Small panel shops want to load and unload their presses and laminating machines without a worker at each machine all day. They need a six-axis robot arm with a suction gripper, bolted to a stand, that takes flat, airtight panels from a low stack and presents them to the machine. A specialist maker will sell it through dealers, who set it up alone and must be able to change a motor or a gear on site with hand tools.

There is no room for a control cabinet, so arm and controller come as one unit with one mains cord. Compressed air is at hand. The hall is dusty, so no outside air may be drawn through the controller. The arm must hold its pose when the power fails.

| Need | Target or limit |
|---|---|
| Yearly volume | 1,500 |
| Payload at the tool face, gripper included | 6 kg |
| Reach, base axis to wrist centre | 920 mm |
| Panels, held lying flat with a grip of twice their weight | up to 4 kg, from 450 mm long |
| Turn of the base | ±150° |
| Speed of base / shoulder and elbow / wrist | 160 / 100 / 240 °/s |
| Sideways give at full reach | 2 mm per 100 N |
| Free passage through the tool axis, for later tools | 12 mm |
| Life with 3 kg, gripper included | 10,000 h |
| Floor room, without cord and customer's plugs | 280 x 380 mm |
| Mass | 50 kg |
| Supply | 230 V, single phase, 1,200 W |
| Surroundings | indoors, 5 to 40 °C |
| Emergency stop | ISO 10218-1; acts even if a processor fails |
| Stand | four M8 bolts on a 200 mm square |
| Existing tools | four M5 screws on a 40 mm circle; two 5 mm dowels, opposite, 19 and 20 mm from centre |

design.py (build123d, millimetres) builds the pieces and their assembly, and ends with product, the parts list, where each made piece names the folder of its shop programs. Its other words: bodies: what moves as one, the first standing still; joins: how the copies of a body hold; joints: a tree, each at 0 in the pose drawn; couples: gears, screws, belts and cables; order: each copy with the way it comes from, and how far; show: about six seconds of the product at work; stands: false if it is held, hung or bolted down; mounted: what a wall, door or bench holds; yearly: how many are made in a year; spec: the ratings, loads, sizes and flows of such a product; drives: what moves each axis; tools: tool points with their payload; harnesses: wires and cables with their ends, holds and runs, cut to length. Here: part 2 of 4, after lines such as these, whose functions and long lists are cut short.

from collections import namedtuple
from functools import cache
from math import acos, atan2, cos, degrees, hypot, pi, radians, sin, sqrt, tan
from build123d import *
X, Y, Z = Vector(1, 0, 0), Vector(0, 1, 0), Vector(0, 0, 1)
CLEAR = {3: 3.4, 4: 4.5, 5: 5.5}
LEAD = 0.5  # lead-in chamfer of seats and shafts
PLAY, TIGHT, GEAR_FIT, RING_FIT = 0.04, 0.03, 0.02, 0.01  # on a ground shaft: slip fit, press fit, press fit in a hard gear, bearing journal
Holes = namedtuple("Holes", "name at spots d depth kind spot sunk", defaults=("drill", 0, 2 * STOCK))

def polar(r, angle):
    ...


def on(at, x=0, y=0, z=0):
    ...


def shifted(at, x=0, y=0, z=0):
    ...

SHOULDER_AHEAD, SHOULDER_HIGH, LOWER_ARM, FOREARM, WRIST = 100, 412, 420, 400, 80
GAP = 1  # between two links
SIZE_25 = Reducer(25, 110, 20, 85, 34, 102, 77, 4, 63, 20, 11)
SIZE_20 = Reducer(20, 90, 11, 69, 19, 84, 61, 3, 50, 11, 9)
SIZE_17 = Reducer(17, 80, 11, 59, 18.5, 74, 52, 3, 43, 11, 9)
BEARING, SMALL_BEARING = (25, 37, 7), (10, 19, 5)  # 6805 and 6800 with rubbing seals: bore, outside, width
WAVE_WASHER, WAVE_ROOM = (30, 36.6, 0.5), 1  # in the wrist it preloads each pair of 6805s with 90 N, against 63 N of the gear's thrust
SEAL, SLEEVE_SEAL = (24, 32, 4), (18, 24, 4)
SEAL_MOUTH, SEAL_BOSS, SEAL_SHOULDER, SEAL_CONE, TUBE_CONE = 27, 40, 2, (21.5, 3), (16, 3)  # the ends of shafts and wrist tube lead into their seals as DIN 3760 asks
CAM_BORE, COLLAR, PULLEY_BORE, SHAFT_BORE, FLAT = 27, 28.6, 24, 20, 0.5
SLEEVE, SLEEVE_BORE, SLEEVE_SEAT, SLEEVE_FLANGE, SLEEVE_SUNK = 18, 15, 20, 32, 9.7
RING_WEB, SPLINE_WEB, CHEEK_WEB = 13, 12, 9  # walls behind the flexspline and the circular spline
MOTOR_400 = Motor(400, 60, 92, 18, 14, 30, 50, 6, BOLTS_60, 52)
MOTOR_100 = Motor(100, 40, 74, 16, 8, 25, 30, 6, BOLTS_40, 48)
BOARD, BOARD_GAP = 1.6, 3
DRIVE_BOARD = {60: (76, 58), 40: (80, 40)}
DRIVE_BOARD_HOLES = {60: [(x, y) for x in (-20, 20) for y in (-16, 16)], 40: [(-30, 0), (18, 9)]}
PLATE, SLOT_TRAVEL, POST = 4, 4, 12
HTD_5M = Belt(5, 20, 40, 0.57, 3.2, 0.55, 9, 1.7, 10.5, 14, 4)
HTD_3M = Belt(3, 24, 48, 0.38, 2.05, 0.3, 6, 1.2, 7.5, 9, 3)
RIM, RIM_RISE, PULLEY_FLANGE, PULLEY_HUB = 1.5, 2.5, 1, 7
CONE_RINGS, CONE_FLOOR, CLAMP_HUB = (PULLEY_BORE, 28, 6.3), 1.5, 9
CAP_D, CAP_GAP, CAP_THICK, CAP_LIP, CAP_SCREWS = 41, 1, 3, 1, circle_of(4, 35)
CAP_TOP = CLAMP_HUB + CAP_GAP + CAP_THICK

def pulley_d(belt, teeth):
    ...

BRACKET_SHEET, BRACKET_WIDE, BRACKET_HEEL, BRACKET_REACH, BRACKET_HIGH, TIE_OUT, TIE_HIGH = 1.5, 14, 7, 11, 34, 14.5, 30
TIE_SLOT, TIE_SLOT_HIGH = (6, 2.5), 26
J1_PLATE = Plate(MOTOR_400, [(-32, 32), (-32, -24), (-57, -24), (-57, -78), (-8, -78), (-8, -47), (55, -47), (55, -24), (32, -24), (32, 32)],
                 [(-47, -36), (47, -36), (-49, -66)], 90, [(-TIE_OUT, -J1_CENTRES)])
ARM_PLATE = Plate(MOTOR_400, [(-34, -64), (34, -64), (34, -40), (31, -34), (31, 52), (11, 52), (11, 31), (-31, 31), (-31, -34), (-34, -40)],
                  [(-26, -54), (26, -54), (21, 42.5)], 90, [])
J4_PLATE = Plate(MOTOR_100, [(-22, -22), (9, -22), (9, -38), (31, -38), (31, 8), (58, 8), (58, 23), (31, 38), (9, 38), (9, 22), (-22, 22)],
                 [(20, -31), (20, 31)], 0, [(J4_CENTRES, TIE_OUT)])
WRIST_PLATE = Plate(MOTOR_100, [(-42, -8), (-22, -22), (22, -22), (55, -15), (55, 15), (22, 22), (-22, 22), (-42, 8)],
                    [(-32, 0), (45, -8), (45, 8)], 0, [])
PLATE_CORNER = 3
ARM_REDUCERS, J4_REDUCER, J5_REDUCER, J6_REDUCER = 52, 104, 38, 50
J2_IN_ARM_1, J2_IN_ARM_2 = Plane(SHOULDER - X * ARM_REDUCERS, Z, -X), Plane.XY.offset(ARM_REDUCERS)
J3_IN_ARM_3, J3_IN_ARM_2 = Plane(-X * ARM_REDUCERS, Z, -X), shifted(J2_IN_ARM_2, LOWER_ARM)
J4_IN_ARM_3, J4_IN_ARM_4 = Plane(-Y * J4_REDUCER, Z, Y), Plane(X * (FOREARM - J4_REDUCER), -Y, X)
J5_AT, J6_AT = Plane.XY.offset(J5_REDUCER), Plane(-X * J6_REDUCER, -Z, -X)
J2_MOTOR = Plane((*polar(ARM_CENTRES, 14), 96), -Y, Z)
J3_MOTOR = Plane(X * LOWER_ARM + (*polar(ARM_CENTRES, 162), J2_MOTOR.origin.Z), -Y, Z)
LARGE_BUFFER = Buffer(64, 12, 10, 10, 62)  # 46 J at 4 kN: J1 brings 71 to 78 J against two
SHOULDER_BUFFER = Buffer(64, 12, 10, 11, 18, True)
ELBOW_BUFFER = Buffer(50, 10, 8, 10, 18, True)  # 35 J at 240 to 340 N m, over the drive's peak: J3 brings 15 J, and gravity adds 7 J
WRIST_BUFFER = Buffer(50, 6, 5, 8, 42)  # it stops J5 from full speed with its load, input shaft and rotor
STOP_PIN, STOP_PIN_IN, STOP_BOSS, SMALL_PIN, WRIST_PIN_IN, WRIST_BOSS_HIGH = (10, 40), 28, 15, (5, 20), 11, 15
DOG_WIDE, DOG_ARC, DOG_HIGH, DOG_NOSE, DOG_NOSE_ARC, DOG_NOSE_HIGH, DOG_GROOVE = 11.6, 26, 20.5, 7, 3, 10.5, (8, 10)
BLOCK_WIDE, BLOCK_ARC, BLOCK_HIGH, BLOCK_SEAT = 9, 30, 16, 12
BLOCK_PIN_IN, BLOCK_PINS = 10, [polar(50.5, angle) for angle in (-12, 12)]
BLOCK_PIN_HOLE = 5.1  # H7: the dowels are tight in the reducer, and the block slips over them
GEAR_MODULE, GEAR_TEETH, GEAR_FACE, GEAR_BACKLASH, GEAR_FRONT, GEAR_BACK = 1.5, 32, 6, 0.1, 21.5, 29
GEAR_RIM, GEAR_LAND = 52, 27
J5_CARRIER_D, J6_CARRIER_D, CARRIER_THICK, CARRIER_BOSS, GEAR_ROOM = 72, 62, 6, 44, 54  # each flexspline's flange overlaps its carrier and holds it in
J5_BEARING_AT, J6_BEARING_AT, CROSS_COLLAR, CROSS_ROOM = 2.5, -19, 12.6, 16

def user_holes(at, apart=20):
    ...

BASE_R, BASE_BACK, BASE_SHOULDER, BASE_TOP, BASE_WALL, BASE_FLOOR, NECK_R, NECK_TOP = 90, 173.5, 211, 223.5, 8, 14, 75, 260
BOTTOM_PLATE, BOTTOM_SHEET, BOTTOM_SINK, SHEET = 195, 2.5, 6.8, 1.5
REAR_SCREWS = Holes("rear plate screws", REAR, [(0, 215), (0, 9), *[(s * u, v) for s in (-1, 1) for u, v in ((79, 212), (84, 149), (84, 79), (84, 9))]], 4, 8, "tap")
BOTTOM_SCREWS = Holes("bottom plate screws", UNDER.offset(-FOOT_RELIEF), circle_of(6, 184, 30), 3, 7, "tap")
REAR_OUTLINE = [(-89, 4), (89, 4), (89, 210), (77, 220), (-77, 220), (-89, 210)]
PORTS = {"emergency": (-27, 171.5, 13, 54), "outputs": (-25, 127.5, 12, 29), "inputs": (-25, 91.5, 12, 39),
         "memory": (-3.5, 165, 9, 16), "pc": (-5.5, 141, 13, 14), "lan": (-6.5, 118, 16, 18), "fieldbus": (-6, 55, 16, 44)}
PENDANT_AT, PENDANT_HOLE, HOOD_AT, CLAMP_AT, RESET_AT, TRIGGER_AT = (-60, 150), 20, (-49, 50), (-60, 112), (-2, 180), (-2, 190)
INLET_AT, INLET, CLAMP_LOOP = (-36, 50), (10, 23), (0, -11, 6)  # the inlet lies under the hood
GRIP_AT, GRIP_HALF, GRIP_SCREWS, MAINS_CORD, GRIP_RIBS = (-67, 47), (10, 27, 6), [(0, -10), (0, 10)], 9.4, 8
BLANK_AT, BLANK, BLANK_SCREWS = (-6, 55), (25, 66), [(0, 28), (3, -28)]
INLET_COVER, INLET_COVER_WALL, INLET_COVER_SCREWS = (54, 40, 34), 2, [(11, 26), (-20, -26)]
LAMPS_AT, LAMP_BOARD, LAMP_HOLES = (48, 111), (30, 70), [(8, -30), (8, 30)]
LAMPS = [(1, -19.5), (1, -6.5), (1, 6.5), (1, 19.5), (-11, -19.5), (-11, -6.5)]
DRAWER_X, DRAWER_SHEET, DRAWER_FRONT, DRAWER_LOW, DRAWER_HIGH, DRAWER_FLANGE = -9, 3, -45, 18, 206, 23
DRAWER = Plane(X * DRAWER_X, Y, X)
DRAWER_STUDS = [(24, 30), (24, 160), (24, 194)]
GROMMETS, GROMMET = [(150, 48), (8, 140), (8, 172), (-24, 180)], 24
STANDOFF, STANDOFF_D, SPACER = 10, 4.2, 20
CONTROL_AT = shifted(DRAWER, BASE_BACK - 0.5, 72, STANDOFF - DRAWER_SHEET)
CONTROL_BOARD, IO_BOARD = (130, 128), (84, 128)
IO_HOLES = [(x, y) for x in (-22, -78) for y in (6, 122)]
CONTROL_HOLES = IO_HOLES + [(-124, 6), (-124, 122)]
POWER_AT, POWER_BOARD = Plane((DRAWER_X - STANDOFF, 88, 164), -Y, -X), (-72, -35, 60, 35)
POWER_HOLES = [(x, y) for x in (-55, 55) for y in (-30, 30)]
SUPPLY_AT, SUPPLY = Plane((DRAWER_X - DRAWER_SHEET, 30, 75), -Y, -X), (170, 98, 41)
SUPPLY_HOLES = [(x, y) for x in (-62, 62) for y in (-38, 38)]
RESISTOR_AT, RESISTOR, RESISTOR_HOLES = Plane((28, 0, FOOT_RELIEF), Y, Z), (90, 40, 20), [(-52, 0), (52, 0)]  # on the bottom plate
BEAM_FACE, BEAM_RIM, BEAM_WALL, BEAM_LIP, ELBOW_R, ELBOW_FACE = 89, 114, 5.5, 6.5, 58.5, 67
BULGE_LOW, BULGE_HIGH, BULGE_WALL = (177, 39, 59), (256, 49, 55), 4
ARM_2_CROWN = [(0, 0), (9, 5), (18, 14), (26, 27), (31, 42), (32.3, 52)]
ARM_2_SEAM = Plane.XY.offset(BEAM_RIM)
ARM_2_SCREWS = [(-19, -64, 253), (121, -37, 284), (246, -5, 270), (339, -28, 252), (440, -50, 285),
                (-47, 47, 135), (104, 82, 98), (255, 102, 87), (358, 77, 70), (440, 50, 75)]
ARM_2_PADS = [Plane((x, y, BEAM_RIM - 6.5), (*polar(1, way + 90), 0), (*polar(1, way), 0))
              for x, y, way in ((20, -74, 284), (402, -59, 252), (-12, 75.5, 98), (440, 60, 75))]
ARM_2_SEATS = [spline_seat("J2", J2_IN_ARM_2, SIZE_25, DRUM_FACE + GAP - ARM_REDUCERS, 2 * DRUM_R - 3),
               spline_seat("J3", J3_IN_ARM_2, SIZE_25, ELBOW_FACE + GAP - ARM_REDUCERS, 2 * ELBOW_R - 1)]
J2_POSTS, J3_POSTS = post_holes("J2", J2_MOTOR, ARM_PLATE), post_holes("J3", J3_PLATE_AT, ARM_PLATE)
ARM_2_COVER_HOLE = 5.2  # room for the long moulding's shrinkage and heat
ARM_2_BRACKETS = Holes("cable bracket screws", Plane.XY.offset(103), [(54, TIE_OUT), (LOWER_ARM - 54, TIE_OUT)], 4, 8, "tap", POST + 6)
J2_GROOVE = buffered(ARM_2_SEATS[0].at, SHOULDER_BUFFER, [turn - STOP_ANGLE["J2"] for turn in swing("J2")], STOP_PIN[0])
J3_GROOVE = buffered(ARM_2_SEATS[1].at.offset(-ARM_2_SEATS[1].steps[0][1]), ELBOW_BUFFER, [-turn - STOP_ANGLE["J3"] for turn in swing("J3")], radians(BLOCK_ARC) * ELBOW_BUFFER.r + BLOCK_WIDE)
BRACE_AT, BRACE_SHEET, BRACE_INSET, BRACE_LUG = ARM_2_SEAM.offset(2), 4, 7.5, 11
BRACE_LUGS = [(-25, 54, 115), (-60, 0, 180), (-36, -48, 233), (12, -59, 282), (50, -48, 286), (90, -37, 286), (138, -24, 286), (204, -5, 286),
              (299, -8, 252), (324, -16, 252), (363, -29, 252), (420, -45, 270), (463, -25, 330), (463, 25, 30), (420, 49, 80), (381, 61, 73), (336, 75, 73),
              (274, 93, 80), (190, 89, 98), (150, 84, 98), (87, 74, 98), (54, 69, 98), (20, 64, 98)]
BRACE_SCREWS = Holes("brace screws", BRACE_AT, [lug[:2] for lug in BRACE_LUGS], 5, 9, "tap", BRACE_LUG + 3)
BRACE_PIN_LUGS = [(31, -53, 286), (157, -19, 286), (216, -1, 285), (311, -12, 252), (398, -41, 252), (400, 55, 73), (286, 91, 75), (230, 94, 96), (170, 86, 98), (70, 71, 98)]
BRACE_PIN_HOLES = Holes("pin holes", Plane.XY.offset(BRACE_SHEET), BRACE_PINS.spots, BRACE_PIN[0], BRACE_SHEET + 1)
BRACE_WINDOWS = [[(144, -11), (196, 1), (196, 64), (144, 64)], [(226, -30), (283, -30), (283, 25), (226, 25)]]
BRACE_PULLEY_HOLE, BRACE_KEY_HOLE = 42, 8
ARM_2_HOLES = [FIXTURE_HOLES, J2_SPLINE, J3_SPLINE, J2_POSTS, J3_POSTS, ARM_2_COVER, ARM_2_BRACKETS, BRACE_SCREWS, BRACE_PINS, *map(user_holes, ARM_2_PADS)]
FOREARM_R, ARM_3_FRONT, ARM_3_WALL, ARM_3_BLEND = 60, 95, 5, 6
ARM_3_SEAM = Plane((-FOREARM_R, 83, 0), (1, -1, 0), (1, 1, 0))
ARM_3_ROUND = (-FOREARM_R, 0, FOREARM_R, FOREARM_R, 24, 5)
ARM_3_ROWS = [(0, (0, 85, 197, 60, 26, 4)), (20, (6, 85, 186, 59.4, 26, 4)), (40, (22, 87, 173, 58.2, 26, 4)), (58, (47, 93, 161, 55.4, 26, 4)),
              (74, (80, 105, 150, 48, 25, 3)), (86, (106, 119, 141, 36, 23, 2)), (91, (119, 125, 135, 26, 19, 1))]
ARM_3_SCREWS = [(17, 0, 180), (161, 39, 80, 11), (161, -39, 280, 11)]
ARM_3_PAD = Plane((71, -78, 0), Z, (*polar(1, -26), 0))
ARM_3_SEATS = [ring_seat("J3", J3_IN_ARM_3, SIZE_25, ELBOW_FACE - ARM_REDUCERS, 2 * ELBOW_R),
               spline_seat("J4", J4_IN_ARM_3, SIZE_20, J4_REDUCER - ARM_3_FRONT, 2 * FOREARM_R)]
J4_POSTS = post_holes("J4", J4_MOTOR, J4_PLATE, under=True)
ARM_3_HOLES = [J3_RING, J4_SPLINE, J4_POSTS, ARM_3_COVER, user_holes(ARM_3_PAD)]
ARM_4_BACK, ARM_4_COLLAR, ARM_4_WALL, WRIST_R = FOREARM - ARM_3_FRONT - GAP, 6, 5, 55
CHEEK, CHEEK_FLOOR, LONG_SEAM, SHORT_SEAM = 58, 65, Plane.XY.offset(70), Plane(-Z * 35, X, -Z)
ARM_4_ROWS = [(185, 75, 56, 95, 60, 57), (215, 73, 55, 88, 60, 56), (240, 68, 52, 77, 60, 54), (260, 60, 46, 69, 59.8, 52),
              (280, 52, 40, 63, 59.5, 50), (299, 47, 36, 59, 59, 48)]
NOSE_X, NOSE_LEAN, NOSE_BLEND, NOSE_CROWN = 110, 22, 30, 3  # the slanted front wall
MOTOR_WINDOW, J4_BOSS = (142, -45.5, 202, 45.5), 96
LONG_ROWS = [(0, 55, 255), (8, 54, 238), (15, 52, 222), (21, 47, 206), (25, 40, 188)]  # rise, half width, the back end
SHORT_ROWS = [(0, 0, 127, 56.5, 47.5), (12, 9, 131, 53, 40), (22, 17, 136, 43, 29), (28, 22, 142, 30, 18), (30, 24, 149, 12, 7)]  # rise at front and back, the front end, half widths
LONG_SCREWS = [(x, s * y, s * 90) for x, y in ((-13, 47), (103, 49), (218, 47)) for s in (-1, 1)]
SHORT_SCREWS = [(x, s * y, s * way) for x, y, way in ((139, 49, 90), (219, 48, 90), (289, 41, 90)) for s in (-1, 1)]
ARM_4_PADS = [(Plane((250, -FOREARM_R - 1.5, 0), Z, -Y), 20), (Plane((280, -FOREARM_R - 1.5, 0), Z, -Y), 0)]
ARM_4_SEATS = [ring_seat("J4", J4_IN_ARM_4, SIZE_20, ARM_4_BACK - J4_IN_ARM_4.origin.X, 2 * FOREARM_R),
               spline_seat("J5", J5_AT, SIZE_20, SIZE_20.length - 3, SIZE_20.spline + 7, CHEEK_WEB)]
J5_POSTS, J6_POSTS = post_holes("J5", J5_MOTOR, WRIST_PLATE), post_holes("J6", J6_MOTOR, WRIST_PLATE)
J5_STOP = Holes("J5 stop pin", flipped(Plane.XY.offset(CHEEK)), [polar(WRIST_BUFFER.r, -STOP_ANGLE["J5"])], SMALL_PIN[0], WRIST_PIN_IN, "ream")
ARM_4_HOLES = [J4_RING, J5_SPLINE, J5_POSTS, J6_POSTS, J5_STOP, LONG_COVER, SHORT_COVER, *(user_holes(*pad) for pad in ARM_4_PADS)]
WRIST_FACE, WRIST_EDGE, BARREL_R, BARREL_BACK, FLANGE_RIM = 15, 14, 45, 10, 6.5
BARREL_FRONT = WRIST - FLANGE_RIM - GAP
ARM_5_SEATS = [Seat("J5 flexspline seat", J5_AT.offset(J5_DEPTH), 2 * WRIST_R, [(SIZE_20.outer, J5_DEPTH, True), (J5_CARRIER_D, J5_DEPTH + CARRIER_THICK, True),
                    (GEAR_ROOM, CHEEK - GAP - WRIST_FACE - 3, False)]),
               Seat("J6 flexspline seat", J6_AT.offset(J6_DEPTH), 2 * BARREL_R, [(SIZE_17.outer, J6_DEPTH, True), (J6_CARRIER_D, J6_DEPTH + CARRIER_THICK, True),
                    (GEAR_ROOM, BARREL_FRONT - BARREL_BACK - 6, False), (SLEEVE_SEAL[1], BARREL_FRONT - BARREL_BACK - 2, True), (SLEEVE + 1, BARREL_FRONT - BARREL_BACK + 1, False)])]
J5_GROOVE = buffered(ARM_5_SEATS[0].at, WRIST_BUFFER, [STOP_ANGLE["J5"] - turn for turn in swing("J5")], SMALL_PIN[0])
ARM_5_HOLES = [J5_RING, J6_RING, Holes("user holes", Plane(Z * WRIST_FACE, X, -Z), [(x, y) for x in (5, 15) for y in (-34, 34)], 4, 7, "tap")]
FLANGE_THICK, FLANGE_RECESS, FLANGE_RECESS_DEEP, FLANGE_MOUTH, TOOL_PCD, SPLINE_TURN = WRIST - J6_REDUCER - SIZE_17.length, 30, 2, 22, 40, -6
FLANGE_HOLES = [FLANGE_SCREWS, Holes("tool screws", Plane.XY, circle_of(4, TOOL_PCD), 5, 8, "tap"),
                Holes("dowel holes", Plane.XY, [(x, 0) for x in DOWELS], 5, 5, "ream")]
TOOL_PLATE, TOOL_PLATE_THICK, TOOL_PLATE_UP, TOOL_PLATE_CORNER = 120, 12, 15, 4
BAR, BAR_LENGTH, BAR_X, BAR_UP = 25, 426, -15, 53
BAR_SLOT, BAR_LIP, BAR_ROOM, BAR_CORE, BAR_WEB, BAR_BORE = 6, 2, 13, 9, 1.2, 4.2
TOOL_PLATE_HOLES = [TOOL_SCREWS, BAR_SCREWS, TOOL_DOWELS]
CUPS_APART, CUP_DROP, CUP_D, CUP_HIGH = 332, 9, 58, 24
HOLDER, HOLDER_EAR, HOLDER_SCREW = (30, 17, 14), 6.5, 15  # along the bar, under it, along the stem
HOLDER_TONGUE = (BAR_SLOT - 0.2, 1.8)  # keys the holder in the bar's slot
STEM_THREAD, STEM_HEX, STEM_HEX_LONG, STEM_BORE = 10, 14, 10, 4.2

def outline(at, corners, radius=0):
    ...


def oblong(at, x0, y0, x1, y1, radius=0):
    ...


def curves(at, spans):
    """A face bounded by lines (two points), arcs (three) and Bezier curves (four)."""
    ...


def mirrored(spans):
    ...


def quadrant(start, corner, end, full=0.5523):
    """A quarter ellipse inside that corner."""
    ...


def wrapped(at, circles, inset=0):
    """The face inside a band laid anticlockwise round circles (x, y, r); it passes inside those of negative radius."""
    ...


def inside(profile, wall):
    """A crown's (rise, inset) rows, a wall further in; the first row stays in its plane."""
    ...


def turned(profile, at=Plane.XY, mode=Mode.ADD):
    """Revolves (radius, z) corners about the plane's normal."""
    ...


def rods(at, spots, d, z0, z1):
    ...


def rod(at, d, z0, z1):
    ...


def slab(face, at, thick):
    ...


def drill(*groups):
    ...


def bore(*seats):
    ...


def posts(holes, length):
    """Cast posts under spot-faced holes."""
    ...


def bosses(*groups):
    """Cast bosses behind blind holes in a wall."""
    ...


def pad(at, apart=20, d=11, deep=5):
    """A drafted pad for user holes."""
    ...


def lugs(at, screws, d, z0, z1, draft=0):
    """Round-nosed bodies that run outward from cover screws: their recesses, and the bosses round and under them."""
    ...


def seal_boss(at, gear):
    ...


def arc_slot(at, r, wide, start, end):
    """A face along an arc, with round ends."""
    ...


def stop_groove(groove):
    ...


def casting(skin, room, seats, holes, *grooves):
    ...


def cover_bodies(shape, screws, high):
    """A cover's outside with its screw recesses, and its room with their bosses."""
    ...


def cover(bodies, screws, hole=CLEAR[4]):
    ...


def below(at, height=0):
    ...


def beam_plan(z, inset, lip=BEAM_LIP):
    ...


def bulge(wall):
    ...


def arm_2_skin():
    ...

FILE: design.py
@cache
def arm_2_room():
    floor, bridge = BEAM_FACE + BEAM_WALL, (J2_MOTOR.origin.X + J3_MOTOR.origin.X) / 2
    with BuildPart() as room:
        loft([beam_plan(floor, BEAM_WALL + 0.5, 1), beam_plan(BEAM_RIM + 2, BEAM_WALL)], ruled=True)
        add(bulge(BULGE_WALL))
        for at in (J2_IN_ARM_2, J3_IN_ARM_2):
            add([rod(at, SIZE_25.outer + 6, 0, SIZE_25.length + SPLINE_WEB), seal_boss(at, SIZE_25)], mode=Mode.SUBTRACT)
        add(lugs(ARM_2_SEAM, BRACE_LUGS + BRACE_PIN_LUGS, BRACE_LUG + 1, floor - BEAM_RIM, 3), mode=Mode.SUBTRACT)
        extrude(oblong(Plane.XY.offset(floor), bridge - 8, -30, bridge + 8, 130), 12, dir=-Z, mode=Mode.SUBTRACT)
        for holes in (J2_POSTS, J3_POSTS):
            add(posts(holes._replace(spots=holes.spots[:2]), 50) + posts(holes._replace(spots=holes.spots[2:]), 5), mode=Mode.SUBTRACT)
        add(posts(ARM_2_BRACKETS, 12) + lugs(ARM_2_SEAM, ARM_2_SCREWS, POST - 2, floor - BEAM_RIM, 3), mode=Mode.SUBTRACT)
        add(bosses(*map(user_holes, ARM_2_PADS)), mode=Mode.SUBTRACT)
    return max(room.solids(), key=lambda s: s.volume)


def make_arm_2():
    return casting(arm_2_skin(), arm_2_room(), ARM_2_SEATS, ARM_2_HOLES, J2_GROOVE, J3_GROOVE)


def brace_blank():
    """Open over the pulleys, the cable brackets, both drives' bus plugs and all the motor plates' screws, and notched for the cover's bosses."""
    with BuildSketch() as blank:
        add(beam_plan(0, BRACE_INSET))
        add([wrapped(Plane.XY, [(x, y, 8), (*beside((x, y), [polar(20, way)])[0], 12)]) for x, y, way in ARM_2_SCREWS], mode=Mode.SUBTRACT)
        for x, bracket in zip((0, LOWER_ARM), ARM_2_BRACKETS.spots):
            add(wrapped(Plane.XY, [(x, 0, 34), (bracket[0], bracket[1] - 5, 11)]), mode=Mode.SUBTRACT)
        add([outline(Plane.XY, window, 10) for window in BRACE_WINDOWS], mode=Mode.SUBTRACT)
        with Locations(*(spot for holes in (J2_POSTS, J3_POSTS) for spot in seen_on(Plane.XY, holes.at, holes.spots))):
            Circle(BRACE_KEY_HOLE / 2, mode=Mode.SUBTRACT)
        with Locations((J3_MOTOR.origin.X, J3_MOTOR.origin.Y)):
            Circle(BRACE_PULLEY_HOLE / 2, mode=Mode.SUBTRACT)
        with Locations(*BRACE_SCREWS.spots):
            Circle(CLEAR[5] / 2, mode=Mode.SUBTRACT)
    return blank.face()


def make_arm_2_brace():
    with BuildPart() as brace:
        extrude(brace_blank(), BRACE_SHEET, dir=Z)
        drill(BRACE_PIN_HOLES)
    return brace.part


def arm_2_dome(wall):
    with BuildPart() as dome:
        loft([beam_plan(rise, inset) for rise, inset in inside(ARM_2_CROWN, wall)])
    return dome.part


def arm_2_cover_bodies():
    return cover_bodies(arm_2_dome, ARM_2_SCREWS, 35)


def make_arm_2_cover():
    return cover(arm_2_cover_bodies(), ARM_2_SCREWS, ARM_2_COVER_HOLE)


# ======== Arm 3

def arm_3_section(at, sizes, wall=0, ends=(1, 1)):
    """Round on the lower arm's side, drawn out to a flat on the motor's side; ends: how many times the wall each end moves in."""
    start, ridge, end, high, flat, bulge = sizes
    start, end, high, flat = start + wall * ends[0], end - wall * ends[1], high - wall, flat - wall / 2
    span = end - bulge - ridge
    shoulder = [(end - bulge, flat), (ridge + 0.83 * span, flat + 0.6 * (high - flat)), (ridge + 0.43 * span, high), (ridge, high)]
    side = [(end, 0), (end, flat / 3), (end - bulge / 3, 0.69 * flat), (end - bulge, flat)]
    return curves(at, mirrored([side, shoulder, quadrant((ridge, high), (start, high), (start, 0))]))


def arm_3_body(wall):
    with BuildPart() as body:
        loft([arm_3_section(Plane(-Y * ARM_3_FRONT, X, Y), ARM_3_ROUND, wall), arm_3_section(ARM_3_SEAM, ARM_3_ROWS[0][1], wall, (1.4, 1.1))], ruled=True)
    return body.part


@cache
def arm_3_skin():
    with BuildPart() as skin:
        add(rod(ARM_3_SEATS[0].at, 2 * ELBOW_R, 6 - ELBOW_FACE, 0))
        add(below(ARM_3_SEAM, -1), mode=Mode.INTERSECT)
        add(arm_3_body(0))
        fillet([e for e in skin.edges().filter_by(GeomType.BSPLINE) if abs(hypot((e @ 0.5).Y, (e @ 0.5).Z) - ELBOW_R) < 0.01], ARM_3_BLEND)
        add(pad(ARM_3_PAD))
    return skin.part


@cache
def arm_3_room():
    with BuildPart() as room:
        add(arm_3_body(ARM_3_WALL))
        add(below(J4_IN_ARM_3, SIZE_20.length + SPLINE_WEB), mode=Mode.SUBTRACT)
        add([rod(J3_IN_ARM_3, 2 * ELBOW_R - 1, -RING_WEB, 20), seal_boss(J4_IN_ARM_3, SIZE_20), *posts(J4_POSTS, 30)], mode=Mode.SUBTRACT)
        add(lugs(ARM_3_SEAM, ARM_3_SCREWS, POST - 1, -13, 3), mode=Mode.SUBTRACT)
        under_pulley = below(J4_IN_ARM_3, SIZE_20.length + SPLINE_WEB + SEAL_SHOULDER)  # 3 clear of the J4 motor pulley's rim
        add([boss & under_pulley for boss in bosses(user_holes(ARM_3_PAD))], mode=Mode.SUBTRACT)
    return max(room.solids(), key=lambda s: s.volume)


def make_arm_3():
    return casting(arm_3_skin(), arm_3_room(), ARM_3_SEATS, ARM_3_HOLES)


def arm_3_dome(wall):
    rows = ARM_3_ROWS[:-1] + [(ARM_3_ROWS[-1][0] - wall, (112, 122, 139, 31, 21, 1.5))] if wall else ARM_3_ROWS
    with BuildPart() as dome:
        loft([arm_3_section(Plane.XY.offset(rise), sizes, wall, (1 + rise / 70, 1.15)) for rise, sizes in rows])
    return dome.part


def arm_3_cover_bodies():
    return cover_bodies(arm_3_dome, ARM_3_SCREWS, 80)


def make_arm_3_cover():
    return cover(arm_3_cover_bodies(), ARM_3_SCREWS)


# ======== Arm 4

def arm_4_section(x, corner_z, corner_y, crown, top, edge, wall):
    seam, z, y = SHORT_SEAM.origin.Z - bool(wall), corner_z - wall * 0.8, corner_y - wall * 0.9
    arch = [(z, y), (0, top - wall), (seam, edge - wall * 1.15)]
    return curves(Plane(X * x, Z, X), [[(z, -y), (crown - wall, 0), (z, y)], arch, [arch[2], (seam, -arch[2][1])], [(u, -v) for u, v in arch[::-1]]])


def arm_4_body(wall):
    """The forearm, less the bay beside the cheek in which the wrist swings."""
    def bay(y):
        out, lean = wall + NOSE_CROWN * abs(y) / 65, tan(radians(NOSE_LEAN))
        z, x = CHEEK + out * 0.8, NOSE_X + out * 1.1
        face = outline(Plane(Y * y, X, -Y), [(-80, z), (-80, -60), (x + 60 * lean, -60), (x - z * lean, z)])
        return face.fillet_2d(NOSE_BLEND + wall, [face.vertices().sort_by_distance((x, y, z))[0]])
    sections = [arm_4_section(*row, wall) for row in ARM_4_ROWS]
    with BuildPart() as body:
        loft(sections)
        extrude(sections[0], ARM_4_ROWS[0][0] + WRIST_R + 5, dir=-X)
        loft([bay(y) for y in (-65, 0, 65)], ruled=True, mode=Mode.SUBTRACT)
    return body.part


def wrist_stop_boss():
    return rods(J5_STOP.at, J5_STOP.spots, POST, -WRIST_BOSS_HIGH, 0)


@cache
def arm_4_skin():
    collar, pilot = ARM_4_SEATS
    with BuildPart() as skin:
        add(arm_4_body(0))
        extrude(wrapped(LONG_SEAM, [(0, 0, WRIST_R), (ARM_4_BACK, 0, 75)]), 150, dir=-Z, mode=Mode.INTERSECT)
        add([rod(collar.at, collar.face, -ARM_4_COLLAR, 0), rod(J4_IN_ARM_4, J4_BOSS, -RING_WEB, 3), rod(pilot.at, pilot.face, -8, 0), *(pad(*p) for p in ARM_4_PADS)])
        add(wrist_stop_boss())
    return skin.part


@cache
def arm_4_room():
    with BuildPart() as tray:
        extrude(long_cover_section(CHEEK_FLOOR, WRIST_R - 4, 238), 7, dir=Z)
        add([rod(J5_AT, SIZE_20.spline + 4, 0, SIZE_20.length + CHEEK_WEB), *posts(J5_POSTS, 3), *posts(J6_POSTS, 3), *wrist_stop_boss()], mode=Mode.SUBTRACT)
        add(lugs(LONG_SEAM, LONG_SCREWS, POST - 2, -6, 3), mode=Mode.SUBTRACT)
    with BuildPart() as room:
        add(arm_4_body(ARM_4_WALL))
        extrude(oblong(Plane.XY.offset(CHEEK - 1), 0, -70, J4_IN_ARM_4.origin.X - RING_WEB, 70), 120, dir=-Z, mode=Mode.INTERSECT)
        add(lugs(SHORT_SEAM, SHORT_SCREWS, POST - 1, -13, 3) + bosses(*(user_holes(*p) for p in ARM_4_PADS)), mode=Mode.SUBTRACT)
        extrude(oblong(Plane.XY.offset(CHEEK - 3), *MOTOR_WINDOW, 4), 12, dir=Z)
        add(tray.part)
    return max(room.solids(), key=lambda s: s.volume)


def make_arm_4():
    return casting(arm_4_skin(), arm_4_room(), ARM_4_SEATS, ARM_4_HOLES)


def long_cover_section(z, half, end):
    shoulder = end - 0.9 * half
    return curves(Plane.XY.offset(z), mirrored([quadrant((end, 0), (end, half), (shoulder, half), 0.66), [(shoulder, half), (0, half)], quadrant((0, half), (-half, half), (-half, 0))]))


def long_dome(wall):
    crown = inside([(rise, -half) for rise, half, _ in LONG_ROWS], wall)
    with BuildPart() as dome:
        loft([long_cover_section(rise, -inset, end - 2.4 * wall + 2.2 * (outside - rise)) for (rise, inset), (outside, _, end) in zip(crown, LONG_ROWS)])
    return dome.part


def long_cover_bodies():
    return cover_bodies(long_dome, LONG_SCREWS, 30)


def make_arm_4_long_cover():
    return cover(long_cover_bodies(), LONG_SCREWS)


def short_dome(wall):
    fronts, backs = (inside([(row[k], -row[3 + k]) for row in SHORT_ROWS], wall) for k in (0, 1))
    sections = []
    for (z0, wide), (z1, narrow), row in zip(fronts, backs, SHORT_ROWS):
        start, end = Vector(row[2] + wall, 0, z0), Vector(ARM_4_BACK - ARM_4_COLLAR - 0.3 - z1 / 30 - wall, 0, z1)
        length, wide, narrow, knee = (end - start).length, -wide, -narrow, ARM_4_ROWS[0][0] - start.X
        edge = [(length, narrow), (knee + 40, wide), (knee, wide), (0, wide)]
        sections.append(curves(Plane(start, end - start, (end - start).cross(Y)), [[(length, -narrow), edge[0]], edge, [edge[3], (0, -wide)], mirrored([edge])[1]]))
    with BuildPart() as dome:
        loft(sections)
    return dome.part


def short_cover_bodies():
    notch = rod(J4_IN_ARM_4, J4_BOSS + 1, -RING_WEB - 1, 10).moved(SHORT_SEAM.location.inverse())
    return (*cover_bodies(short_dome, SHORT_SCREWS, 35), notch)


def make_arm_4_short_cover():
    return cover(short_cover_bodies(), SHORT_SCREWS)


# ======== Arm 5 and flange

@cache
def arm_5_skin():
    barrel = [[(BARREL_FRONT, 0), (BARREL_FRONT, BARREL_R)], [(BARREL_FRONT, BARREL_R), (58, BARREL_R), (42, 43), (26, 39)],
              [(26, 39), (16, 36.5), (BARREL_BACK, 31), (BARREL_BACK, 22)], [(BARREL_BACK, 22), (BARREL_BACK, 0)], [(BARREL_BACK, 0), (BARREL_FRONT, 0)]]
    with BuildPart() as skin:
        add(rod(Plane.XY, 2 * WRIST_R, WRIST_FACE, CHEEK - GAP))
        fillet(skin.edges().sort_by(Axis.Z)[0], WRIST_EDGE)
        revolve(curves(Plane((0, 0, 0), -X, -Y), barrel), Axis.X)
    return skin.part


def make_arm_5():
    with BuildPart() as wrist:
        add(arm_5_skin())
        bore(*ARM_5_SEATS)
        add(stop_groove(J5_GROOVE), mode=Mode.SUBTRACT)
        drill(*ARM_5_HOLES)
    return wrist.part


FLANGE_OUTSIDE = [(BARREL_R - 1, 0), (BARREL_R, -1), (BARREL_R, LEAD - FLANGE_RIM), (BARREL_R - LEAD, -FLANGE_RIM), (33, -FLANGE_RIM), (33, -FLANGE_THICK - 2)]
FLANGE_FRONT_BORE = [(FLANGE_RECESS / 2 + LEAD, 0), (FLANGE_RECESS / 2, -LEAD), (FLANGE_RECESS / 2, -FLANGE_RECESS_DEEP), (FLANGE_MOUTH / 2, -FLANGE_RECESS_DEEP)]
FLANGE_BACK_BORE = [(SIZE_17.spline / 2 + LEAD, -FLANGE_THICK - 2), (SIZE_17.spline / 2, LEAD - FLANGE_THICK - 2), (SIZE_17.spline / 2, -FLANGE_THICK),
                    (FLANGE_MOUTH / 2 + LEAD, -FLANGE_THICK), (FLANGE_MOUTH / 2, LEAD - FLANGE_THICK)]


def make_flange():
    with BuildPart() as flange:
        turned(FLANGE_OUTSIDE + FLANGE_BACK_BORE + FLANGE_FRONT_BORE[::-1])
        drill(*FLANGE_HOLES)
    return flange.part


# ======== End stops; each piece's origin is the middle of its arc

def arc_piece(r, wide, arc, z=0):
    return arc_slot(shifted(Plane.XY, -r, 0, z), r, wide, -arc / 2, arc / 2)


def blunt_piece(r, wide, arc):
    """As long as an arc piece, but square at the end that is struck."""
    outer, inner = ([polar(r + s * wide / 2, angle) for angle in (-arc / 2, 0, arc / 2 + degrees(wide / 2 / r))] for s in (1, -1))
    heel = beside(polar(r, -arc / 2), [polar(wide / 2, -arc / 2 - 90)])[0]
    return curves(shifted(Plane.XY, -r), [outer, [outer[2], inner[2]], inner[::-1], [inner[0], heel, outer[0]]])


def stop_buffer(buffer):
    with BuildPart() as part:
        if buffer.blunt:
            extrude(blunt_piece(buffer.r, buffer.wide, buffer.arc), buffer.thick, dir=Z)
        else:
            loft([arc_piece(buffer.r, buffer.wide - z / 30, buffer.arc, z) for z in (0, buffer.thick)], ruled=True)
    return part.part


def make_shoulder_buffer():
    return stop_buffer(SHOULDER_BUFFER)


def make_large_buffer():
    return stop_buffer(LARGE_BUFFER)


def make_elbow_buffer():
    return stop_buffer(ELBOW_BUFFER)


def make_wrist_buffer():
    return stop_buffer(WRIST_BUFFER)


DOG_BODY, DOG_TIP, BLOCK_BODY = (LARGE_BUFFER.r, DOG_WIDE, DOG_ARC), (LARGE_BUFFER.r, DOG_NOSE, DOG_NOSE_ARC), (ELBOW_BUFFER.r, BLOCK_WIDE, BLOCK_ARC)
BLOCK_TOP = shifted(Plane.XY, -ELBOW_BUFFER.r, 0, BLOCK_HIGH)

BLOCK_HOLES = [Holes("flexspline screw", BLOCK_TOP.offset(BLOCK_SEAT - BLOCK_HIGH), [(SIZE_25.ring_pcd / 2, 0)], CLEAR[4], BLOCK_SEAT + 1, "drill", 12, BLOCK_HIGH - BLOCK_SEAT),
               Holes("dowel holes", BLOCK_TOP, BLOCK_PINS, BLOCK_PIN_HOLE, BLOCK_HIGH + 1, "ream")]


def make_stop_dog():
    with BuildPart() as dog:
        extrude(arc_piece(*DOG_BODY), DOG_HIGH, dir=Z)
        extrude(arc_piece(*DOG_TIP, DOG_HIGH), DOG_NOSE_HIGH, dir=Z)
    return dog.part


def make_stop_block():
    with BuildPart() as block:
        extrude(arc_piece(*BLOCK_BODY), BLOCK_HIGH, dir=Z)
        drill(*BLOCK_HOLES)
    return block.part


# ======== Shafts, sleeves and gears

# A shaft's steps are (diameter, the z at which the step ends); flat is where the pulley's flat begins; a sealed one ends in a cone.
Shaft = namedtuple("Shaft", "start steps bore flat sealed nose", defaults=(None, False, None))
JOURNAL, CAM_SEAT, PULLEY_SEAT = BEARING[0] + RING_FIT, CAM_BORE + TIGHT, PULLEY_BORE - PLAY
ARM_WHEEL_AT, J4_WHEEL_AT, J5_WHEEL_AT, J6_WHEEL_AT = 49.5, 37, 32.5, 43  # against either flange, arm 2's belts run 2.2 clear of brace and screw heads


def cam_steps(gear, bearing_at):
    return [(JOURNAL, bearing_at + BEARING[2]), (COLLAR, gear.cam_from), (CAM_SEAT, gear.length)]


def sealed_shaft(gear, wheel_at):
    """The seal's track is thinner than the journal, so the bearing passes over it without touching."""
    steps = [*cam_steps(gear, -BEARING[2]), (JOURNAL, gear.length + BEARING[2] + LEAD), (PULLEY_SEAT, wheel_at + CAP_TOP - CAP_LIP)]
    return Shaft(-BEARING[2], steps, SHAFT_BORE, sealed=True)


ARM_SHAFT, J4_SHAFT = sealed_shaft(SIZE_25, ARM_WHEEL_AT), sealed_shaft(SIZE_20, J4_WHEEL_AT)
J5_SHAFT = Shaft(J5_BEARING_AT, [*cam_steps(SIZE_20, J5_BEARING_AT), (JOURNAL, J5_WHEEL_AT), (PULLEY_SEAT, J5_WHEEL_AT + HTD_3M.wheel)], CROSS_ROOM, J5_WHEEL_AT + 1)
J6_SHAFT = Shaft(GEAR_FRONT - J6_REDUCER, [(BEARING[0] - 1 + GEAR_FIT, J6_BEARING_AT), (JOURNAL, 0), (COLLAR, SIZE_17.cam_from), (CAM_SEAT, SIZE_17.length - 1)], SHAFT_BORE)
CROSS_BEARING_AT = J5_SHAFT.steps[-1][1] - SMALL_BEARING[2]
CROSS_SHAFT = Shaft(GEAR_FRONT - J5_REDUCER, [(SMALL_BEARING[0] - 1 + GEAR_FIT, -SMALL_BEARING[2]), (SMALL_BEARING[0] + RING_FIT, J5_SHAFT.steps[-1][1]), (CROSS_COLLAR, J6_WHEEL_AT),
                    (SMALL_BEARING[0] - PLAY, J6_WHEEL_AT + HTD_3M.wheel)], 0, J6_WHEEL_AT + 1)
SHAFT_LEAD = 0.3


def shaft_outside(shaft):
    radii, ends = [0, *(d / 2 for d, _ in shaft.steps), 0], [shaft.start, *(z for _, z in shaft.steps)]
    profile = []
    for before, r, after, z0, z1 in zip(radii, radii[1:], radii[2:], ends, ends[1:]):
        profile += [(r - SHAFT_LEAD, z0), (r, z0 + SHAFT_LEAD)] if before < r else [(r, z0)]
        profile += [(r, z1 - SHAFT_LEAD), (r - SHAFT_LEAD, z1)] if after < r else [(r, z1)]
    if shaft.sealed:
        profile[-2:] = [(radii[-2], ends[-1] - SEAL_CONE[1]), (SEAL_CONE[0] / 2, ends[-1])]
    if shaft.nose:
        profile[:2] = [(shaft.nose[0] / 2, ends[0]), (radii[1], ends[0] + shaft.nose[1])]
    return profile


def shaft_inside(shaft):
    r, top, seat = shaft.bore / 2, shaft.steps[-1][1], SMALL_BEARING[1] / 2
    if shaft is J5_SHAFT:
        return [(seat + SHAFT_LEAD, top), (seat, top - SHAFT_LEAD), (seat, CROSS_BEARING_AT), (r, CROSS_BEARING_AT), (r, shaft.start)]
    return [(r, top), (r, shaft.start)]


def turned_shaft(shaft):
    d, top = shaft.steps[-1]
    with BuildPart() as part:
        turned(shaft_outside(shaft) + shaft_inside(shaft))
        if shaft.flat:
            extrude(oblong(Plane.XY.offset(shaft.flat), d / 2 - FLAT, -d, d, d), top - shaft.flat, dir=Z, mode=Mode.SUBTRACT)
    return part.part


def make_input_shaft():
    return turned_shaft(ARM_SHAFT)


def make_j4_input_shaft():
    return turned_shaft(J4_SHAFT)


def make_j5_input_shaft():
    return turned_shaft(J5_SHAFT)


def make_j6_input_shaft():
    return turned_shaft(J6_SHAFT)


def make_cross_shaft():
    return turned_shaft(CROSS_SHAFT)


# A cable sleeve: its top, and the end of the tongue to which the bus is tied. The bearing's shim traps its flange.
ARM_SLEEVE, J4_SLEEVE = (ARM_WHEEL_AT + CAP_TOP + 2.5, -32), (J4_WHEEL_AT + CAP_TOP + 2.5, -44)
TONGUE_LONG, TONGUE_FACE, SLEEVE_COLLAR, SLEEVE_DRAFT = 15, 4, 1.5, 0.01


def sleeve_inside(top, end):
    return [(SLEEVE_BORE / 2 - SLEEVE_DRAFT * z, z) for z in (top, end)]


def sleeve(top, end):
    r, seat, collar = SLEEVE / 2, SLEEVE_SEAT / 2 + 0.045, SLEEVE_COLLAR - SLEEVE_SUNK
    with BuildPart() as part:
        turned([(SLEEVE_SEAT / 2 + SLEEVE_DRAFT * end, end), (SLEEVE_SEAT / 2 - 0.1, -RING_WEB - 1), (seat, 0.5 - RING_WEB), (seat, -SLEEVE_SUNK),
                (SLEEVE_FLANGE / 2, -SLEEVE_SUNK), (SLEEVE_FLANGE / 2, collar), (r, collar), (r - SLEEVE_DRAFT * (top - collar), top), *sleeve_inside(top, end)])
        extrude(outline(Plane.XZ, [(-TONGUE_FACE - 0.3, end), (SLEEVE, end), (SLEEVE, end + TONGUE_LONG), (-TONGUE_FACE, end + TONGUE_LONG)]), SLEEVE, both=True, mode=Mode.SUBTRACT)
    return part.part


def make_cable_sleeve():
    return sleeve(*ARM_SLEEVE)


def make_j4_cable_sleeve():
    return sleeve(*J4_SLEEVE)


TUBE_TOP, TUBE_END = WRIST - J6_REDUCER - FLANGE_RECESS_DEEP, BARREL_BACK - J6_REDUCER
WRIST_TUBE = Shaft(TUBE_END, [(SLEEVE, SIZE_17.length), (FLANGE_MOUTH + TIGHT, TUBE_TOP)], SLEEVE_BORE, nose=TUBE_CONE)


def make_wrist_tube():
    return turned_shaft(WRIST_TUBE)


def carrier_outside(d, low, high):
    r, boss = (d + TIGHT) / 2, CARRIER_BOSS / 2
    return [(boss, low), (boss, -CARRIER_THICK)] * (low < -CARRIER_THICK) + [(r - LEAD, -CARRIER_THICK), (r, LEAD - CARRIER_THICK), (r, 0)] + [(boss, 0), (boss, high)] * (high > 0)


def bearing_pocket(bearing, mouth, floor, shoulder):
    r, way = bearing[1] / 2, 1 if floor > mouth else -1
    return [(r + SHAFT_LEAD, mouth), (r, mouth + way * SHAFT_LEAD), (r, floor), (shoulder / 2, floor)]


# A carrier: its outside, the bore from above, the bore from below.
J5_CARRIER = (carrier_outside(J5_CARRIER_D, -CARRIER_THICK, J5_BEARING_AT + BEARING[2]),
              bearing_pocket(BEARING, J5_BEARING_AT + BEARING[2], J5_BEARING_AT - WAVE_ROOM, CROSS_ROOM),
              bearing_pocket(SMALL_BEARING, -CARRIER_THICK, 0, CROSS_ROOM))
J6_CARRIER = (carrier_outside(J6_CARRIER_D, J6_BEARING_AT, 0), bearing_pocket(BEARING, 0, -BEARING[2] - WAVE_ROOM, SEAL[1]),
              bearing_pocket(BEARING, J6_BEARING_AT, J6_BEARING_AT + BEARING[2], SEAL[1]))


def carrier(outside, above, under):
    with BuildPart() as part:
        turned(outside + above + under[::-1])
    return part.part


def make_j5_bearing_carrier():
    return carrier(*J5_CARRIER)


def make_j6_bearing_carrier():
    return carrier(*J6_CARRIER)


# A mitre gear: its bore, its hub's diameter and end.
PINION, CROWN_GEAR = (SMALL_BEARING[0] - 1, CROSS_COLLAR, J5_REDUCER - SMALL_BEARING[2]), (BEARING[0] - 1, COLLAR, J6_REDUCER + J6_BEARING_AT)


@cache
def mitre_teeth():
    """Straight 20 degree teeth, involute on the back cone."""
    r, half = GEAR_MODULE * GEAR_TEETH / 2, sqrt(0.5)
    cone, involute = r / half, lambda a: tan(a) - a
    toe, tip = 1 - GEAR_FACE / cone, (r + GEAR_MODULE * half, r - GEAR_MODULE * half)

    def flank(height):
        angle = (pi * GEAR_MODULE / 4 + GEAR_BACKLASH / 2) / cone - involute(radians(20)) + involute(acos(cone * cos(radians(20)) / (cone + height)))
        return (cone + height) * cos(angle) - cone, (cone + height) * sin(angle)

    side = [flank(GEAR_MODULE * k) for k in (-1.2, 0, 1.3)]
    other = [(x, -y) for x, y in side[::-1]]
    gap = curves(Plane((r, 0, r), X - Z, X + Z), [side, [side[2], other[0]], other, [other[2], side[0]]]).outer_wire()
    cutter = Solid.make_loft([gap.scale(k, about=(0, 0, 0)) for k in (0.7, 1.2)], ruled=True)
    front = (toe * 2 * r - GEAR_FRONT, GEAR_FRONT)
    with BuildPart() as gear:
        turned([(0, GEAR_FRONT), front, (tip[0] * toe, tip[1] * toe), tip, (tip[0] + 0.6, GEAR_BACK), (0, GEAR_BACK)])
        with PolarLocations(0, GEAR_TEETH):
            add(cutter, mode=Mode.SUBTRACT)
        add(rod(Plane.XY, GEAR_RIM, GEAR_LAND, GEAR_BACK))
    return gear.part


def mitre_gear(hole, hub, end):
    with BuildPart() as gear:
        add([mitre_teeth(), rod(Plane.XY, hub, GEAR_BACK, end)])
        turned([(0, end), (hole / 2 + SHAFT_LEAD, end), (hole / 2, end - SHAFT_LEAD), (hole / 2, 0), (0, 0)], mode=Mode.SUBTRACT)
    return gear.part


def make_mitre_pinion():
    return mitre_gear(*PINION)


def make_mitre_gear():
    return mitre_gear(*CROWN_GEAR)


# ======== Pulleys, motor plates and brackets

@cache
def toothed(belt, teeth):
    r = pulley_d(belt, teeth) / 2
    with BuildSketch() as section:
        Circle(r)
        with PolarLocations(r - belt.sunk, teeth):
            Circle(belt.groove / 2, mode=Mode.SUBTRACT)
        fillet(section.vertices(), belt.sunk)
    return section.face()


def set_screw_holes(belt, d, hole, z):
    return [Holes("set screw", Plane((*polar(d / 2, angle), z), Z, (*polar(1, angle), 0)), [(0, 0)], belt.set_screw, (d - hole) / 2 + 2, "tap") for angle in (0, 90)]


def plain_bore(hole, length):
    return [(hole / 2 + SHAFT_LEAD, length), (hole / 2, length - SHAFT_LEAD), (hole / 2, 0)]


def wheel(belt, hole):
    d = pulley_d(belt, belt.large)
    with BuildPart() as pulley:
        extrude(toothed(belt, belt.large), belt.wheel, dir=Z)
        turned([(0, 0), (0, belt.wheel)] + plain_bore(hole, belt.wheel), mode=Mode.SUBTRACT)
        drill(*set_screw_holes(belt, d, hole, belt.wheel / 2))
    return pulley.part


CLAMP_HOLES = Holes("clamp screws", Plane.XY.offset(CLAMP_HUB), CAP_SCREWS, 3, CLAMP_HUB + 1, "tap")
CAP_HOLES = Holes("clamp screws", Plane.XY.offset(CAP_TOP), CAP_SCREWS, CLEAR[3], CAP_THICK + 1)
# The cap's lip rests on the shaft's end, which sets the pulley in line with the belt.
CAP_FOOT = CONE_FLOOR + CONE_RINGS[2]
CAP_OUTSIDE = [(CONE_RINGS[1] / 2 - PLAY, CAP_FOOT), (CONE_RINGS[1] / 2 - PLAY, CAP_TOP - CAP_THICK), (CAP_D / 2, CAP_TOP - CAP_THICK), (CAP_D / 2, CAP_TOP)]
CAP_BORE = [(PULLEY_BORE / 2, CAP_FOOT), (PULLEY_BORE / 2, CAP_TOP - CAP_LIP), (SHAFT_BORE / 2, CAP_TOP - CAP_LIP), (SHAFT_BORE / 2, CAP_TOP)]


def clamp_bore(belt):
    recess, seat = (CAP_D + 1) / 2, CONE_RINGS[1] / 2
    return [(recess, belt.wheel), (recess, CLAMP_HUB)] * (belt.wheel > CLAMP_HUB) + [
        (seat + SHAFT_LEAD, CLAMP_HUB), (seat, CLAMP_HUB - SHAFT_LEAD), (seat, CONE_FLOOR), (PULLEY_BORE / 2, CONE_FLOOR), (PULLEY_BORE / 2, 0)]


def clamped_wheel(belt):
    with BuildPart() as pulley:
        extrude(toothed(belt, belt.large), belt.wheel, dir=Z)
        turned([(0, 0), (0, belt.wheel)] + clamp_bore(belt), mode=Mode.SUBTRACT)
        drill(CLAMP_HOLES)
    return pulley.part


def make_clamp_cap():
    with BuildPart() as cap:
        turned(CAP_OUTSIDE + CAP_BORE[::-1])
        drill(CAP_HOLES)
    return cap.part


def rim_seat(belt):
    return round(pulley_d(belt, belt.small) - 2 * belt.groove - 1)


def motor_pulley_sizes(belt):
    """Outside diameter, where the teeth end, and the whole length."""
    return pulley_d(belt, belt.small), RIM + belt.face, RIM + belt.face + PULLEY_FLANGE + PULLEY_HUB


def motor_pulley(belt, hole):
    (d, end, length), hub = motor_pulley_sizes(belt), rim_seat(belt) / 2
    with BuildPart() as pulley:
        turned([(hub + TIGHT, 0), (hub + TIGHT, end), (d / 2 + RIM_RISE, end), (d / 2 + RIM_RISE, end + PULLEY_FLANGE),
                (hub, end + PULLEY_FLANGE), (hub, length), (0, length), (0, 0)])
        extrude(toothed(belt, belt.small).moved(Pos(Z=RIM)), belt.face, dir=Z)
        turned([(0, 0), (0, length)] + plain_bore(hole, length), mode=Mode.SUBTRACT)
        drill(*set_screw_holes(belt, 2 * hub, hole, length - PULLEY_HUB / 2))
    return pulley.part


def pulley_rim(belt):
    r = pulley_d(belt, belt.small) / 2 + RIM_RISE
    with BuildPart() as rim:
        turned([(r, 0), (r, RIM)] + plain_bore(rim_seat(belt), RIM))
    return rim.part


def make_pulley_40():
    return clamped_wheel(HTD_5M)


def make_j4_pulley():
    return clamped_wheel(HTD_3M)


def make_pulley_48():
    return wheel(HTD_3M, PULLEY_BORE)


def make_cross_pulley():
    return wheel(HTD_3M, SMALL_BEARING[0])


def make_motor_pulley_20():
    return motor_pulley(HTD_5M, MOTOR_400.shaft)


def make_motor_pulley_24():
    return motor_pulley(HTD_3M, MOTOR_100.shaft)


def make_pulley_rim_20():
    return pulley_rim(HTD_5M)


def make_pulley_rim_24():
    return pulley_rim(HTD_3M)


def plate_blank(plate):
    with BuildSketch() as blank:
        add(outline(Plane.XY, plate.corners, PLATE_CORNER))
        Circle(plate.motor.pilot / 2 + 0.15, mode=Mode.SUBTRACT)
        with Locations(*plate.slots):
            SlotCenterToCenter(SLOT_TRAVEL, CLEAR[4], plate.along, mode=Mode.SUBTRACT)
    return blank.face()


def plate_holes(plate):
    return Holes("motor and bracket screws", Plane.XY.offset(PLATE), [*plate.motor.bolts, *plate.bracket], 4, PLATE + 2, "tap")


def motor_plate(plate):
    with BuildPart() as part:
        extrude(plate_blank(plate), PLATE, dir=Z)
        drill(plate_holes(plate))
    return part.part


def make_j1_motor_plate():
    return motor_plate(J1_PLATE)


def make_arm_motor_plate():
    return motor_plate(ARM_PLATE)


def make_j4_motor_plate():
    return motor_plate(J4_PLATE)


def make_wrist_motor_plate():
    return motor_plate(WRIST_PLATE)


def angle_section(at, heel, reach, high, thick):
    """Sheet from heel to reach along x, bent up to high on a radius of its thickness."""
    bend = lambda r: [(reach - 2 * thick + polar(r, a)[0], 2 * thick + polar(r, a)[1]) for a in (-90, -45, 0)]
    outer, inner = bend(2 * thick), bend(thick)[::-1]
    return curves(at, [[(heel, 0), outer[0]], outer, [outer[2], (reach, high)], [(reach, high), (reach - thick, high)], [(reach - thick, high), inner[0]],
                       inner, [inner[2], (heel, thick)], [(heel, thick), (heel, 0)]])


def make_cable_bracket():
    with BuildPart() as bracket:
        extrude(angle_section(Plane.XZ, -BRACKET_HEEL, BRACKET_REACH, BRACKET_HIGH, BRACKET_SHEET), BRACKET_WIDE / 2, both=True)
        Hole(CLEAR[4] / 2)
        with BuildSketch(Plane.YZ):
            with Locations((0, TIE_SLOT_HIGH)):
                SlotOverall(*TIE_SLOT)
        extrude(amount=BRACKET_REACH, mode=Mode.SUBTRACT)
    return bracket.part


# ======== Sheet pieces and the inlet cover of the base

def beside(centre, spots):
    return [(centre[0] + x, centre[1] + y) for x, y in spots]


def seen_on(at, other, spots):
    return [tuple(at.to_local_coords(on(other, *spot)))[:2] for spot in spots]


def pierced(face, holes, windows=()):
    with BuildSketch() as blank:
        add(face)
        for d, spots in holes:
            with Locations(*spots):
                Circle(d / 2, mode=Mode.SUBTRACT)
        for x, y, wide, high in windows:
            with Locations((x, y)):
                RectangleRounded(wide, high, 0.8, mode=Mode.SUBTRACT)
    return blank.face()


def sheet(blank):
    with BuildPart() as plate:
        extrude(blank, SHEET, dir=Z)
    return plate.part


REAR_NUTS = [*beside(BLANK_AT, BLANK_SCREWS), *beside(HOOD_AT, INLET_COVER_SCREWS), CLAMP_AT, *beside(GRIP_AT, GRIP_SCREWS)]
EARTH_STUDS = [(-68, 88), (62, 45)]


def rear_plate_blank():
    return pierced(outline(Plane.XY, REAR_OUTLINE, 4), [(CLEAR[4], REAR_SCREWS.spots), (PENDANT_HOLE + 0.4, [PENDANT_AT]), (3.5, [RESET_AT, TRIGGER_AT, *beside(LAMPS_AT, LAMPS)]),
                   (STANDOFF_D, beside(LAMPS_AT, LAMP_HOLES) + REAR_NUTS), (4, DRAWER_STUDS + EARTH_STUDS)], [*PORTS.values(), (*INLET_AT, INLET[0] + 0.4, INLET[1] + 0.4)])


def make_rear_plate():
    return sheet(rear_plate_blank())


def bottom_plate_blank():
    return pierced(Face(Wire.make_circle(BOTTOM_PLATE / 2)), [(4, seen_on(BOTTOM_SCREWS.at, RESISTOR_AT, RESISTOR_HOLES))])


def make_bottom_plate():
    with BuildPart() as plate:
        extrude(bottom_plate_blank(), BOTTOM_SHEET, dir=Z)
        with Locations(*[(x, y, BOTTOM_SHEET) for x, y in BOTTOM_SCREWS.spots]):
            CounterSinkHole(CLEAR[3] / 2, BOTTOM_SINK / 2, counter_sink_angle=90)
    return plate.part


def card_blank():
    return pierced(oblong(Plane.XY, -BLANK[0] / 2, -BLANK[1] / 2, BLANK[0] / 2, BLANK[1] / 2, 2), [(CLEAR[3], BLANK_SCREWS)])


def make_fieldbus_blank():
    return sheet(card_blank())


def inlet_cover_bodies():
    """The hood over the mains plug; the cord leaves by the notch in its side."""
    (wide, high, deep), cord = INLET_COVER, GRIP_AT[1] - HOOD_AT[1]
    hood = lambda wall: [oblong(Plane.XY.offset(z), inset - wide / 2, inset - high / 2, wide / 2 - inset, high / 2 - inset, 4 - wall)
                         for z in (0, deep - wall) for inset in [wall + z / 50]]
    with BuildPart() as outer:
        loft(hood(0), ruled=True)
        for x, y in INLET_COVER_SCREWS:
            extrude(wrapped(Plane.XY, [(x, y, 4.5), (x, y / 2, 4.5)]), INLET_COVER_WALL, dir=Z)
    notch = slab(wrapped(Plane(-X * (wide / 2 + 1), Y, X), [(cord, GRIP_HALF[2], 7), (cord, -8, 7.6)]), Plane.YZ, 5)
    return outer.part, Solid.make_loft([face.outer_wire() for face in hood(INLET_COVER_WALL)], ruled=True), notch


def make_inlet_cover():
    return cover(inlet_cover_bodies(), INLET_COVER_SCREWS, CLEAR[3])


CONTROL_STANDOFFS, POWER_STANDOFFS = seen_on(DRAWER, CONTROL_AT, CONTROL_HOLES), seen_on(DRAWER, POWER_AT, POWER_HOLES)
DRAWER_HOLES = [(STANDOFF_D, CONTROL_STANDOFFS + POWER_STANDOFFS), (CLEAR[4], seen_on(DRAWER, SUPPLY_AT, SUPPLY_HOLES)), (GROMMET, GROMMETS)]


def make_board_carrier():
    """The upright plate of the drawer"""
    with BuildPart() as plate:
        extrude(angle_section(Plane(Y * DRAWER_LOW, X, Y), DRAWER_FRONT, BASE_BACK, DRAWER_FLANGE, DRAWER_SHEET), DRAWER_HIGH - DRAWER_LOW, dir=Y)
        for d, spots in DRAWER_HOLES:
            add(rods(Plane.XY, spots, d, -DRAWER_SHEET, 0), mode=Mode.SUBTRACT)
        add(rods(Plane.YZ.offset(BASE_BACK), [(v, -u - DRAWER_X) for u, v in DRAWER_STUDS], CLEAR[4], -DRAWER_SHEET, 0), mode=Mode.SUBTRACT)
    return plate.part


# ======== Boards, bare

def centred(size):
    return -size[0] / 2, -size[1] / 2, size[0] / 2, size[1] / 2


BOARD_HOLE, BOARD_CORNER = 3.2, 2
BOARDS = {"large drive": (centred(DRIVE_BOARD[60]), DRIVE_BOARD_HOLES[60]), "small drive": (centred(DRIVE_BOARD[40]), DRIVE_BOARD_HOLES[40]),
          "control": ((-CONTROL_BOARD[0], 0, 0, CONTROL_BOARD[1]), CONTROL_HOLES), "io": ((-IO_BOARD[0], 0, 0, IO_BOARD[1]), IO_HOLES),
          "power": (POWER_BOARD, POWER_HOLES), "lamp": (centred(LAMP_BOARD), LAMP_HOLES)}
SOCKET_PEGS = {"control": [(3.25, [(-9.25, 40.3), (-9.25, 51.7)])], "io": [(3.2, [(-9.2, 76), (-9.2, 123)])], "large drive": [(1.7, [(-35.2, y) for y in (-9.5, -4.5, 4.5, 9.5)])],
               "power": [(3, [(53.3, -23.5), (53.3, -7.5)])]}


def bare_board(name):
    edges, holes = BOARDS[name]
    with BuildPart() as board:
        extrude(pierced(oblong(Plane.XY, *edges, BOARD_CORNER), [(BOARD_HOLE, holes), *SOCKET_PEGS.get(name, [])]), BOARD, dir=Z)
    return board.part


def make_large_drive_board():
    return bare_board("large drive")


def make_small_drive_board():
    return bare_board("small drive")


def make_control_board():
    return bare_board("control")


def make_io_board():
    return bare_board("io")


def make_power_board():
    return bare_board("power")


def make_lamp_board():
    return bare_board("lamp")


# ======== Gripper

def make_tool_plate():
    with BuildPart() as plate:
        with BuildSketch():
            with Locations((0, TOOL_PLATE_UP)):
                RectangleRounded(TOOL_PLATE, TOOL_PLATE, TOOL_PLATE_CORNER)
        extrude(amount=TOOL_PLATE_THICK)
        drill(*TOOL_PLATE_HOLES)
    return plate.part


def bar_section():
    """A square profile with a 6 mm T-slot in each side."""
    h, room, core = BAR / 2, BAR_ROOM / 2, BAR_CORE / 2
    side = [(h + 1, BAR_SLOT / 2), (h - BAR_LIP, BAR_SLOT / 2), (h - BAR_LIP, room), (room + BAR_WEB, room), (core, core - BAR_WEB)]
    slot = outline(Plane.XY, side + [(x, -y) for x, y in side[::-1]])
    with BuildSketch() as section:
        RectangleRounded(BAR, BAR, 1.5)
        Circle(BAR_BORE / 2, mode=Mode.SUBTRACT)
        with PolarLocations(0, 4):
            add(slot, mode=Mode.SUBTRACT)
    return section.face()


def make_bar():
    with BuildPart() as bar:
        extrude(bar_section(), BAR_LENGTH / 2, both=True)
    return bar.part


# The holder's origin is on the stem's axis, in its front face.
HOLDER_SIDE = HOLDER[1] - CUP_DROP
HOLDER_OUTLINE = [(-HOLDER_SIDE, CUP_DROP), (-HOLDER_SIDE, -HOLDER_SIDE), (HOLDER_SIDE, -HOLDER_SIDE), (HOLDER_SIDE, CUP_DROP - HOLDER_EAR),
                  (HOLDER[0] - HOLDER_SIDE, CUP_DROP - HOLDER_EAR), (HOLDER[0] - HOLDER_SIDE, CUP_DROP)]
TONGUE_AT = Plane((0, CUP_DROP, -HOLDER[2] / 2), X, Y)
HOLDER_HOLES = [Holes("stem thread", Plane.XY, [(0, 0)], STEM_THREAD, HOLDER[2] + 3, "tap"),
                Holes("slot screw", Plane((HOLDER_SCREW, CUP_DROP - HOLDER_EAR, -HOLDER[2] / 2), X, -Y), [(0, 0)], CLEAR[4], HOLDER_EAR + 1)]


def make_cup_holder():
    with BuildPart() as holder:
        extrude(outline(Plane.XY, HOLDER_OUTLINE), HOLDER[2], dir=-Z)
        extrude(oblong(TONGUE_AT, *centred((2 * HOLDER_SIDE, HOLDER_TONGUE[0]))), HOLDER_TONGUE[1], dir=Y)
        drill(*HOLDER_HOLES)
    return holder.part
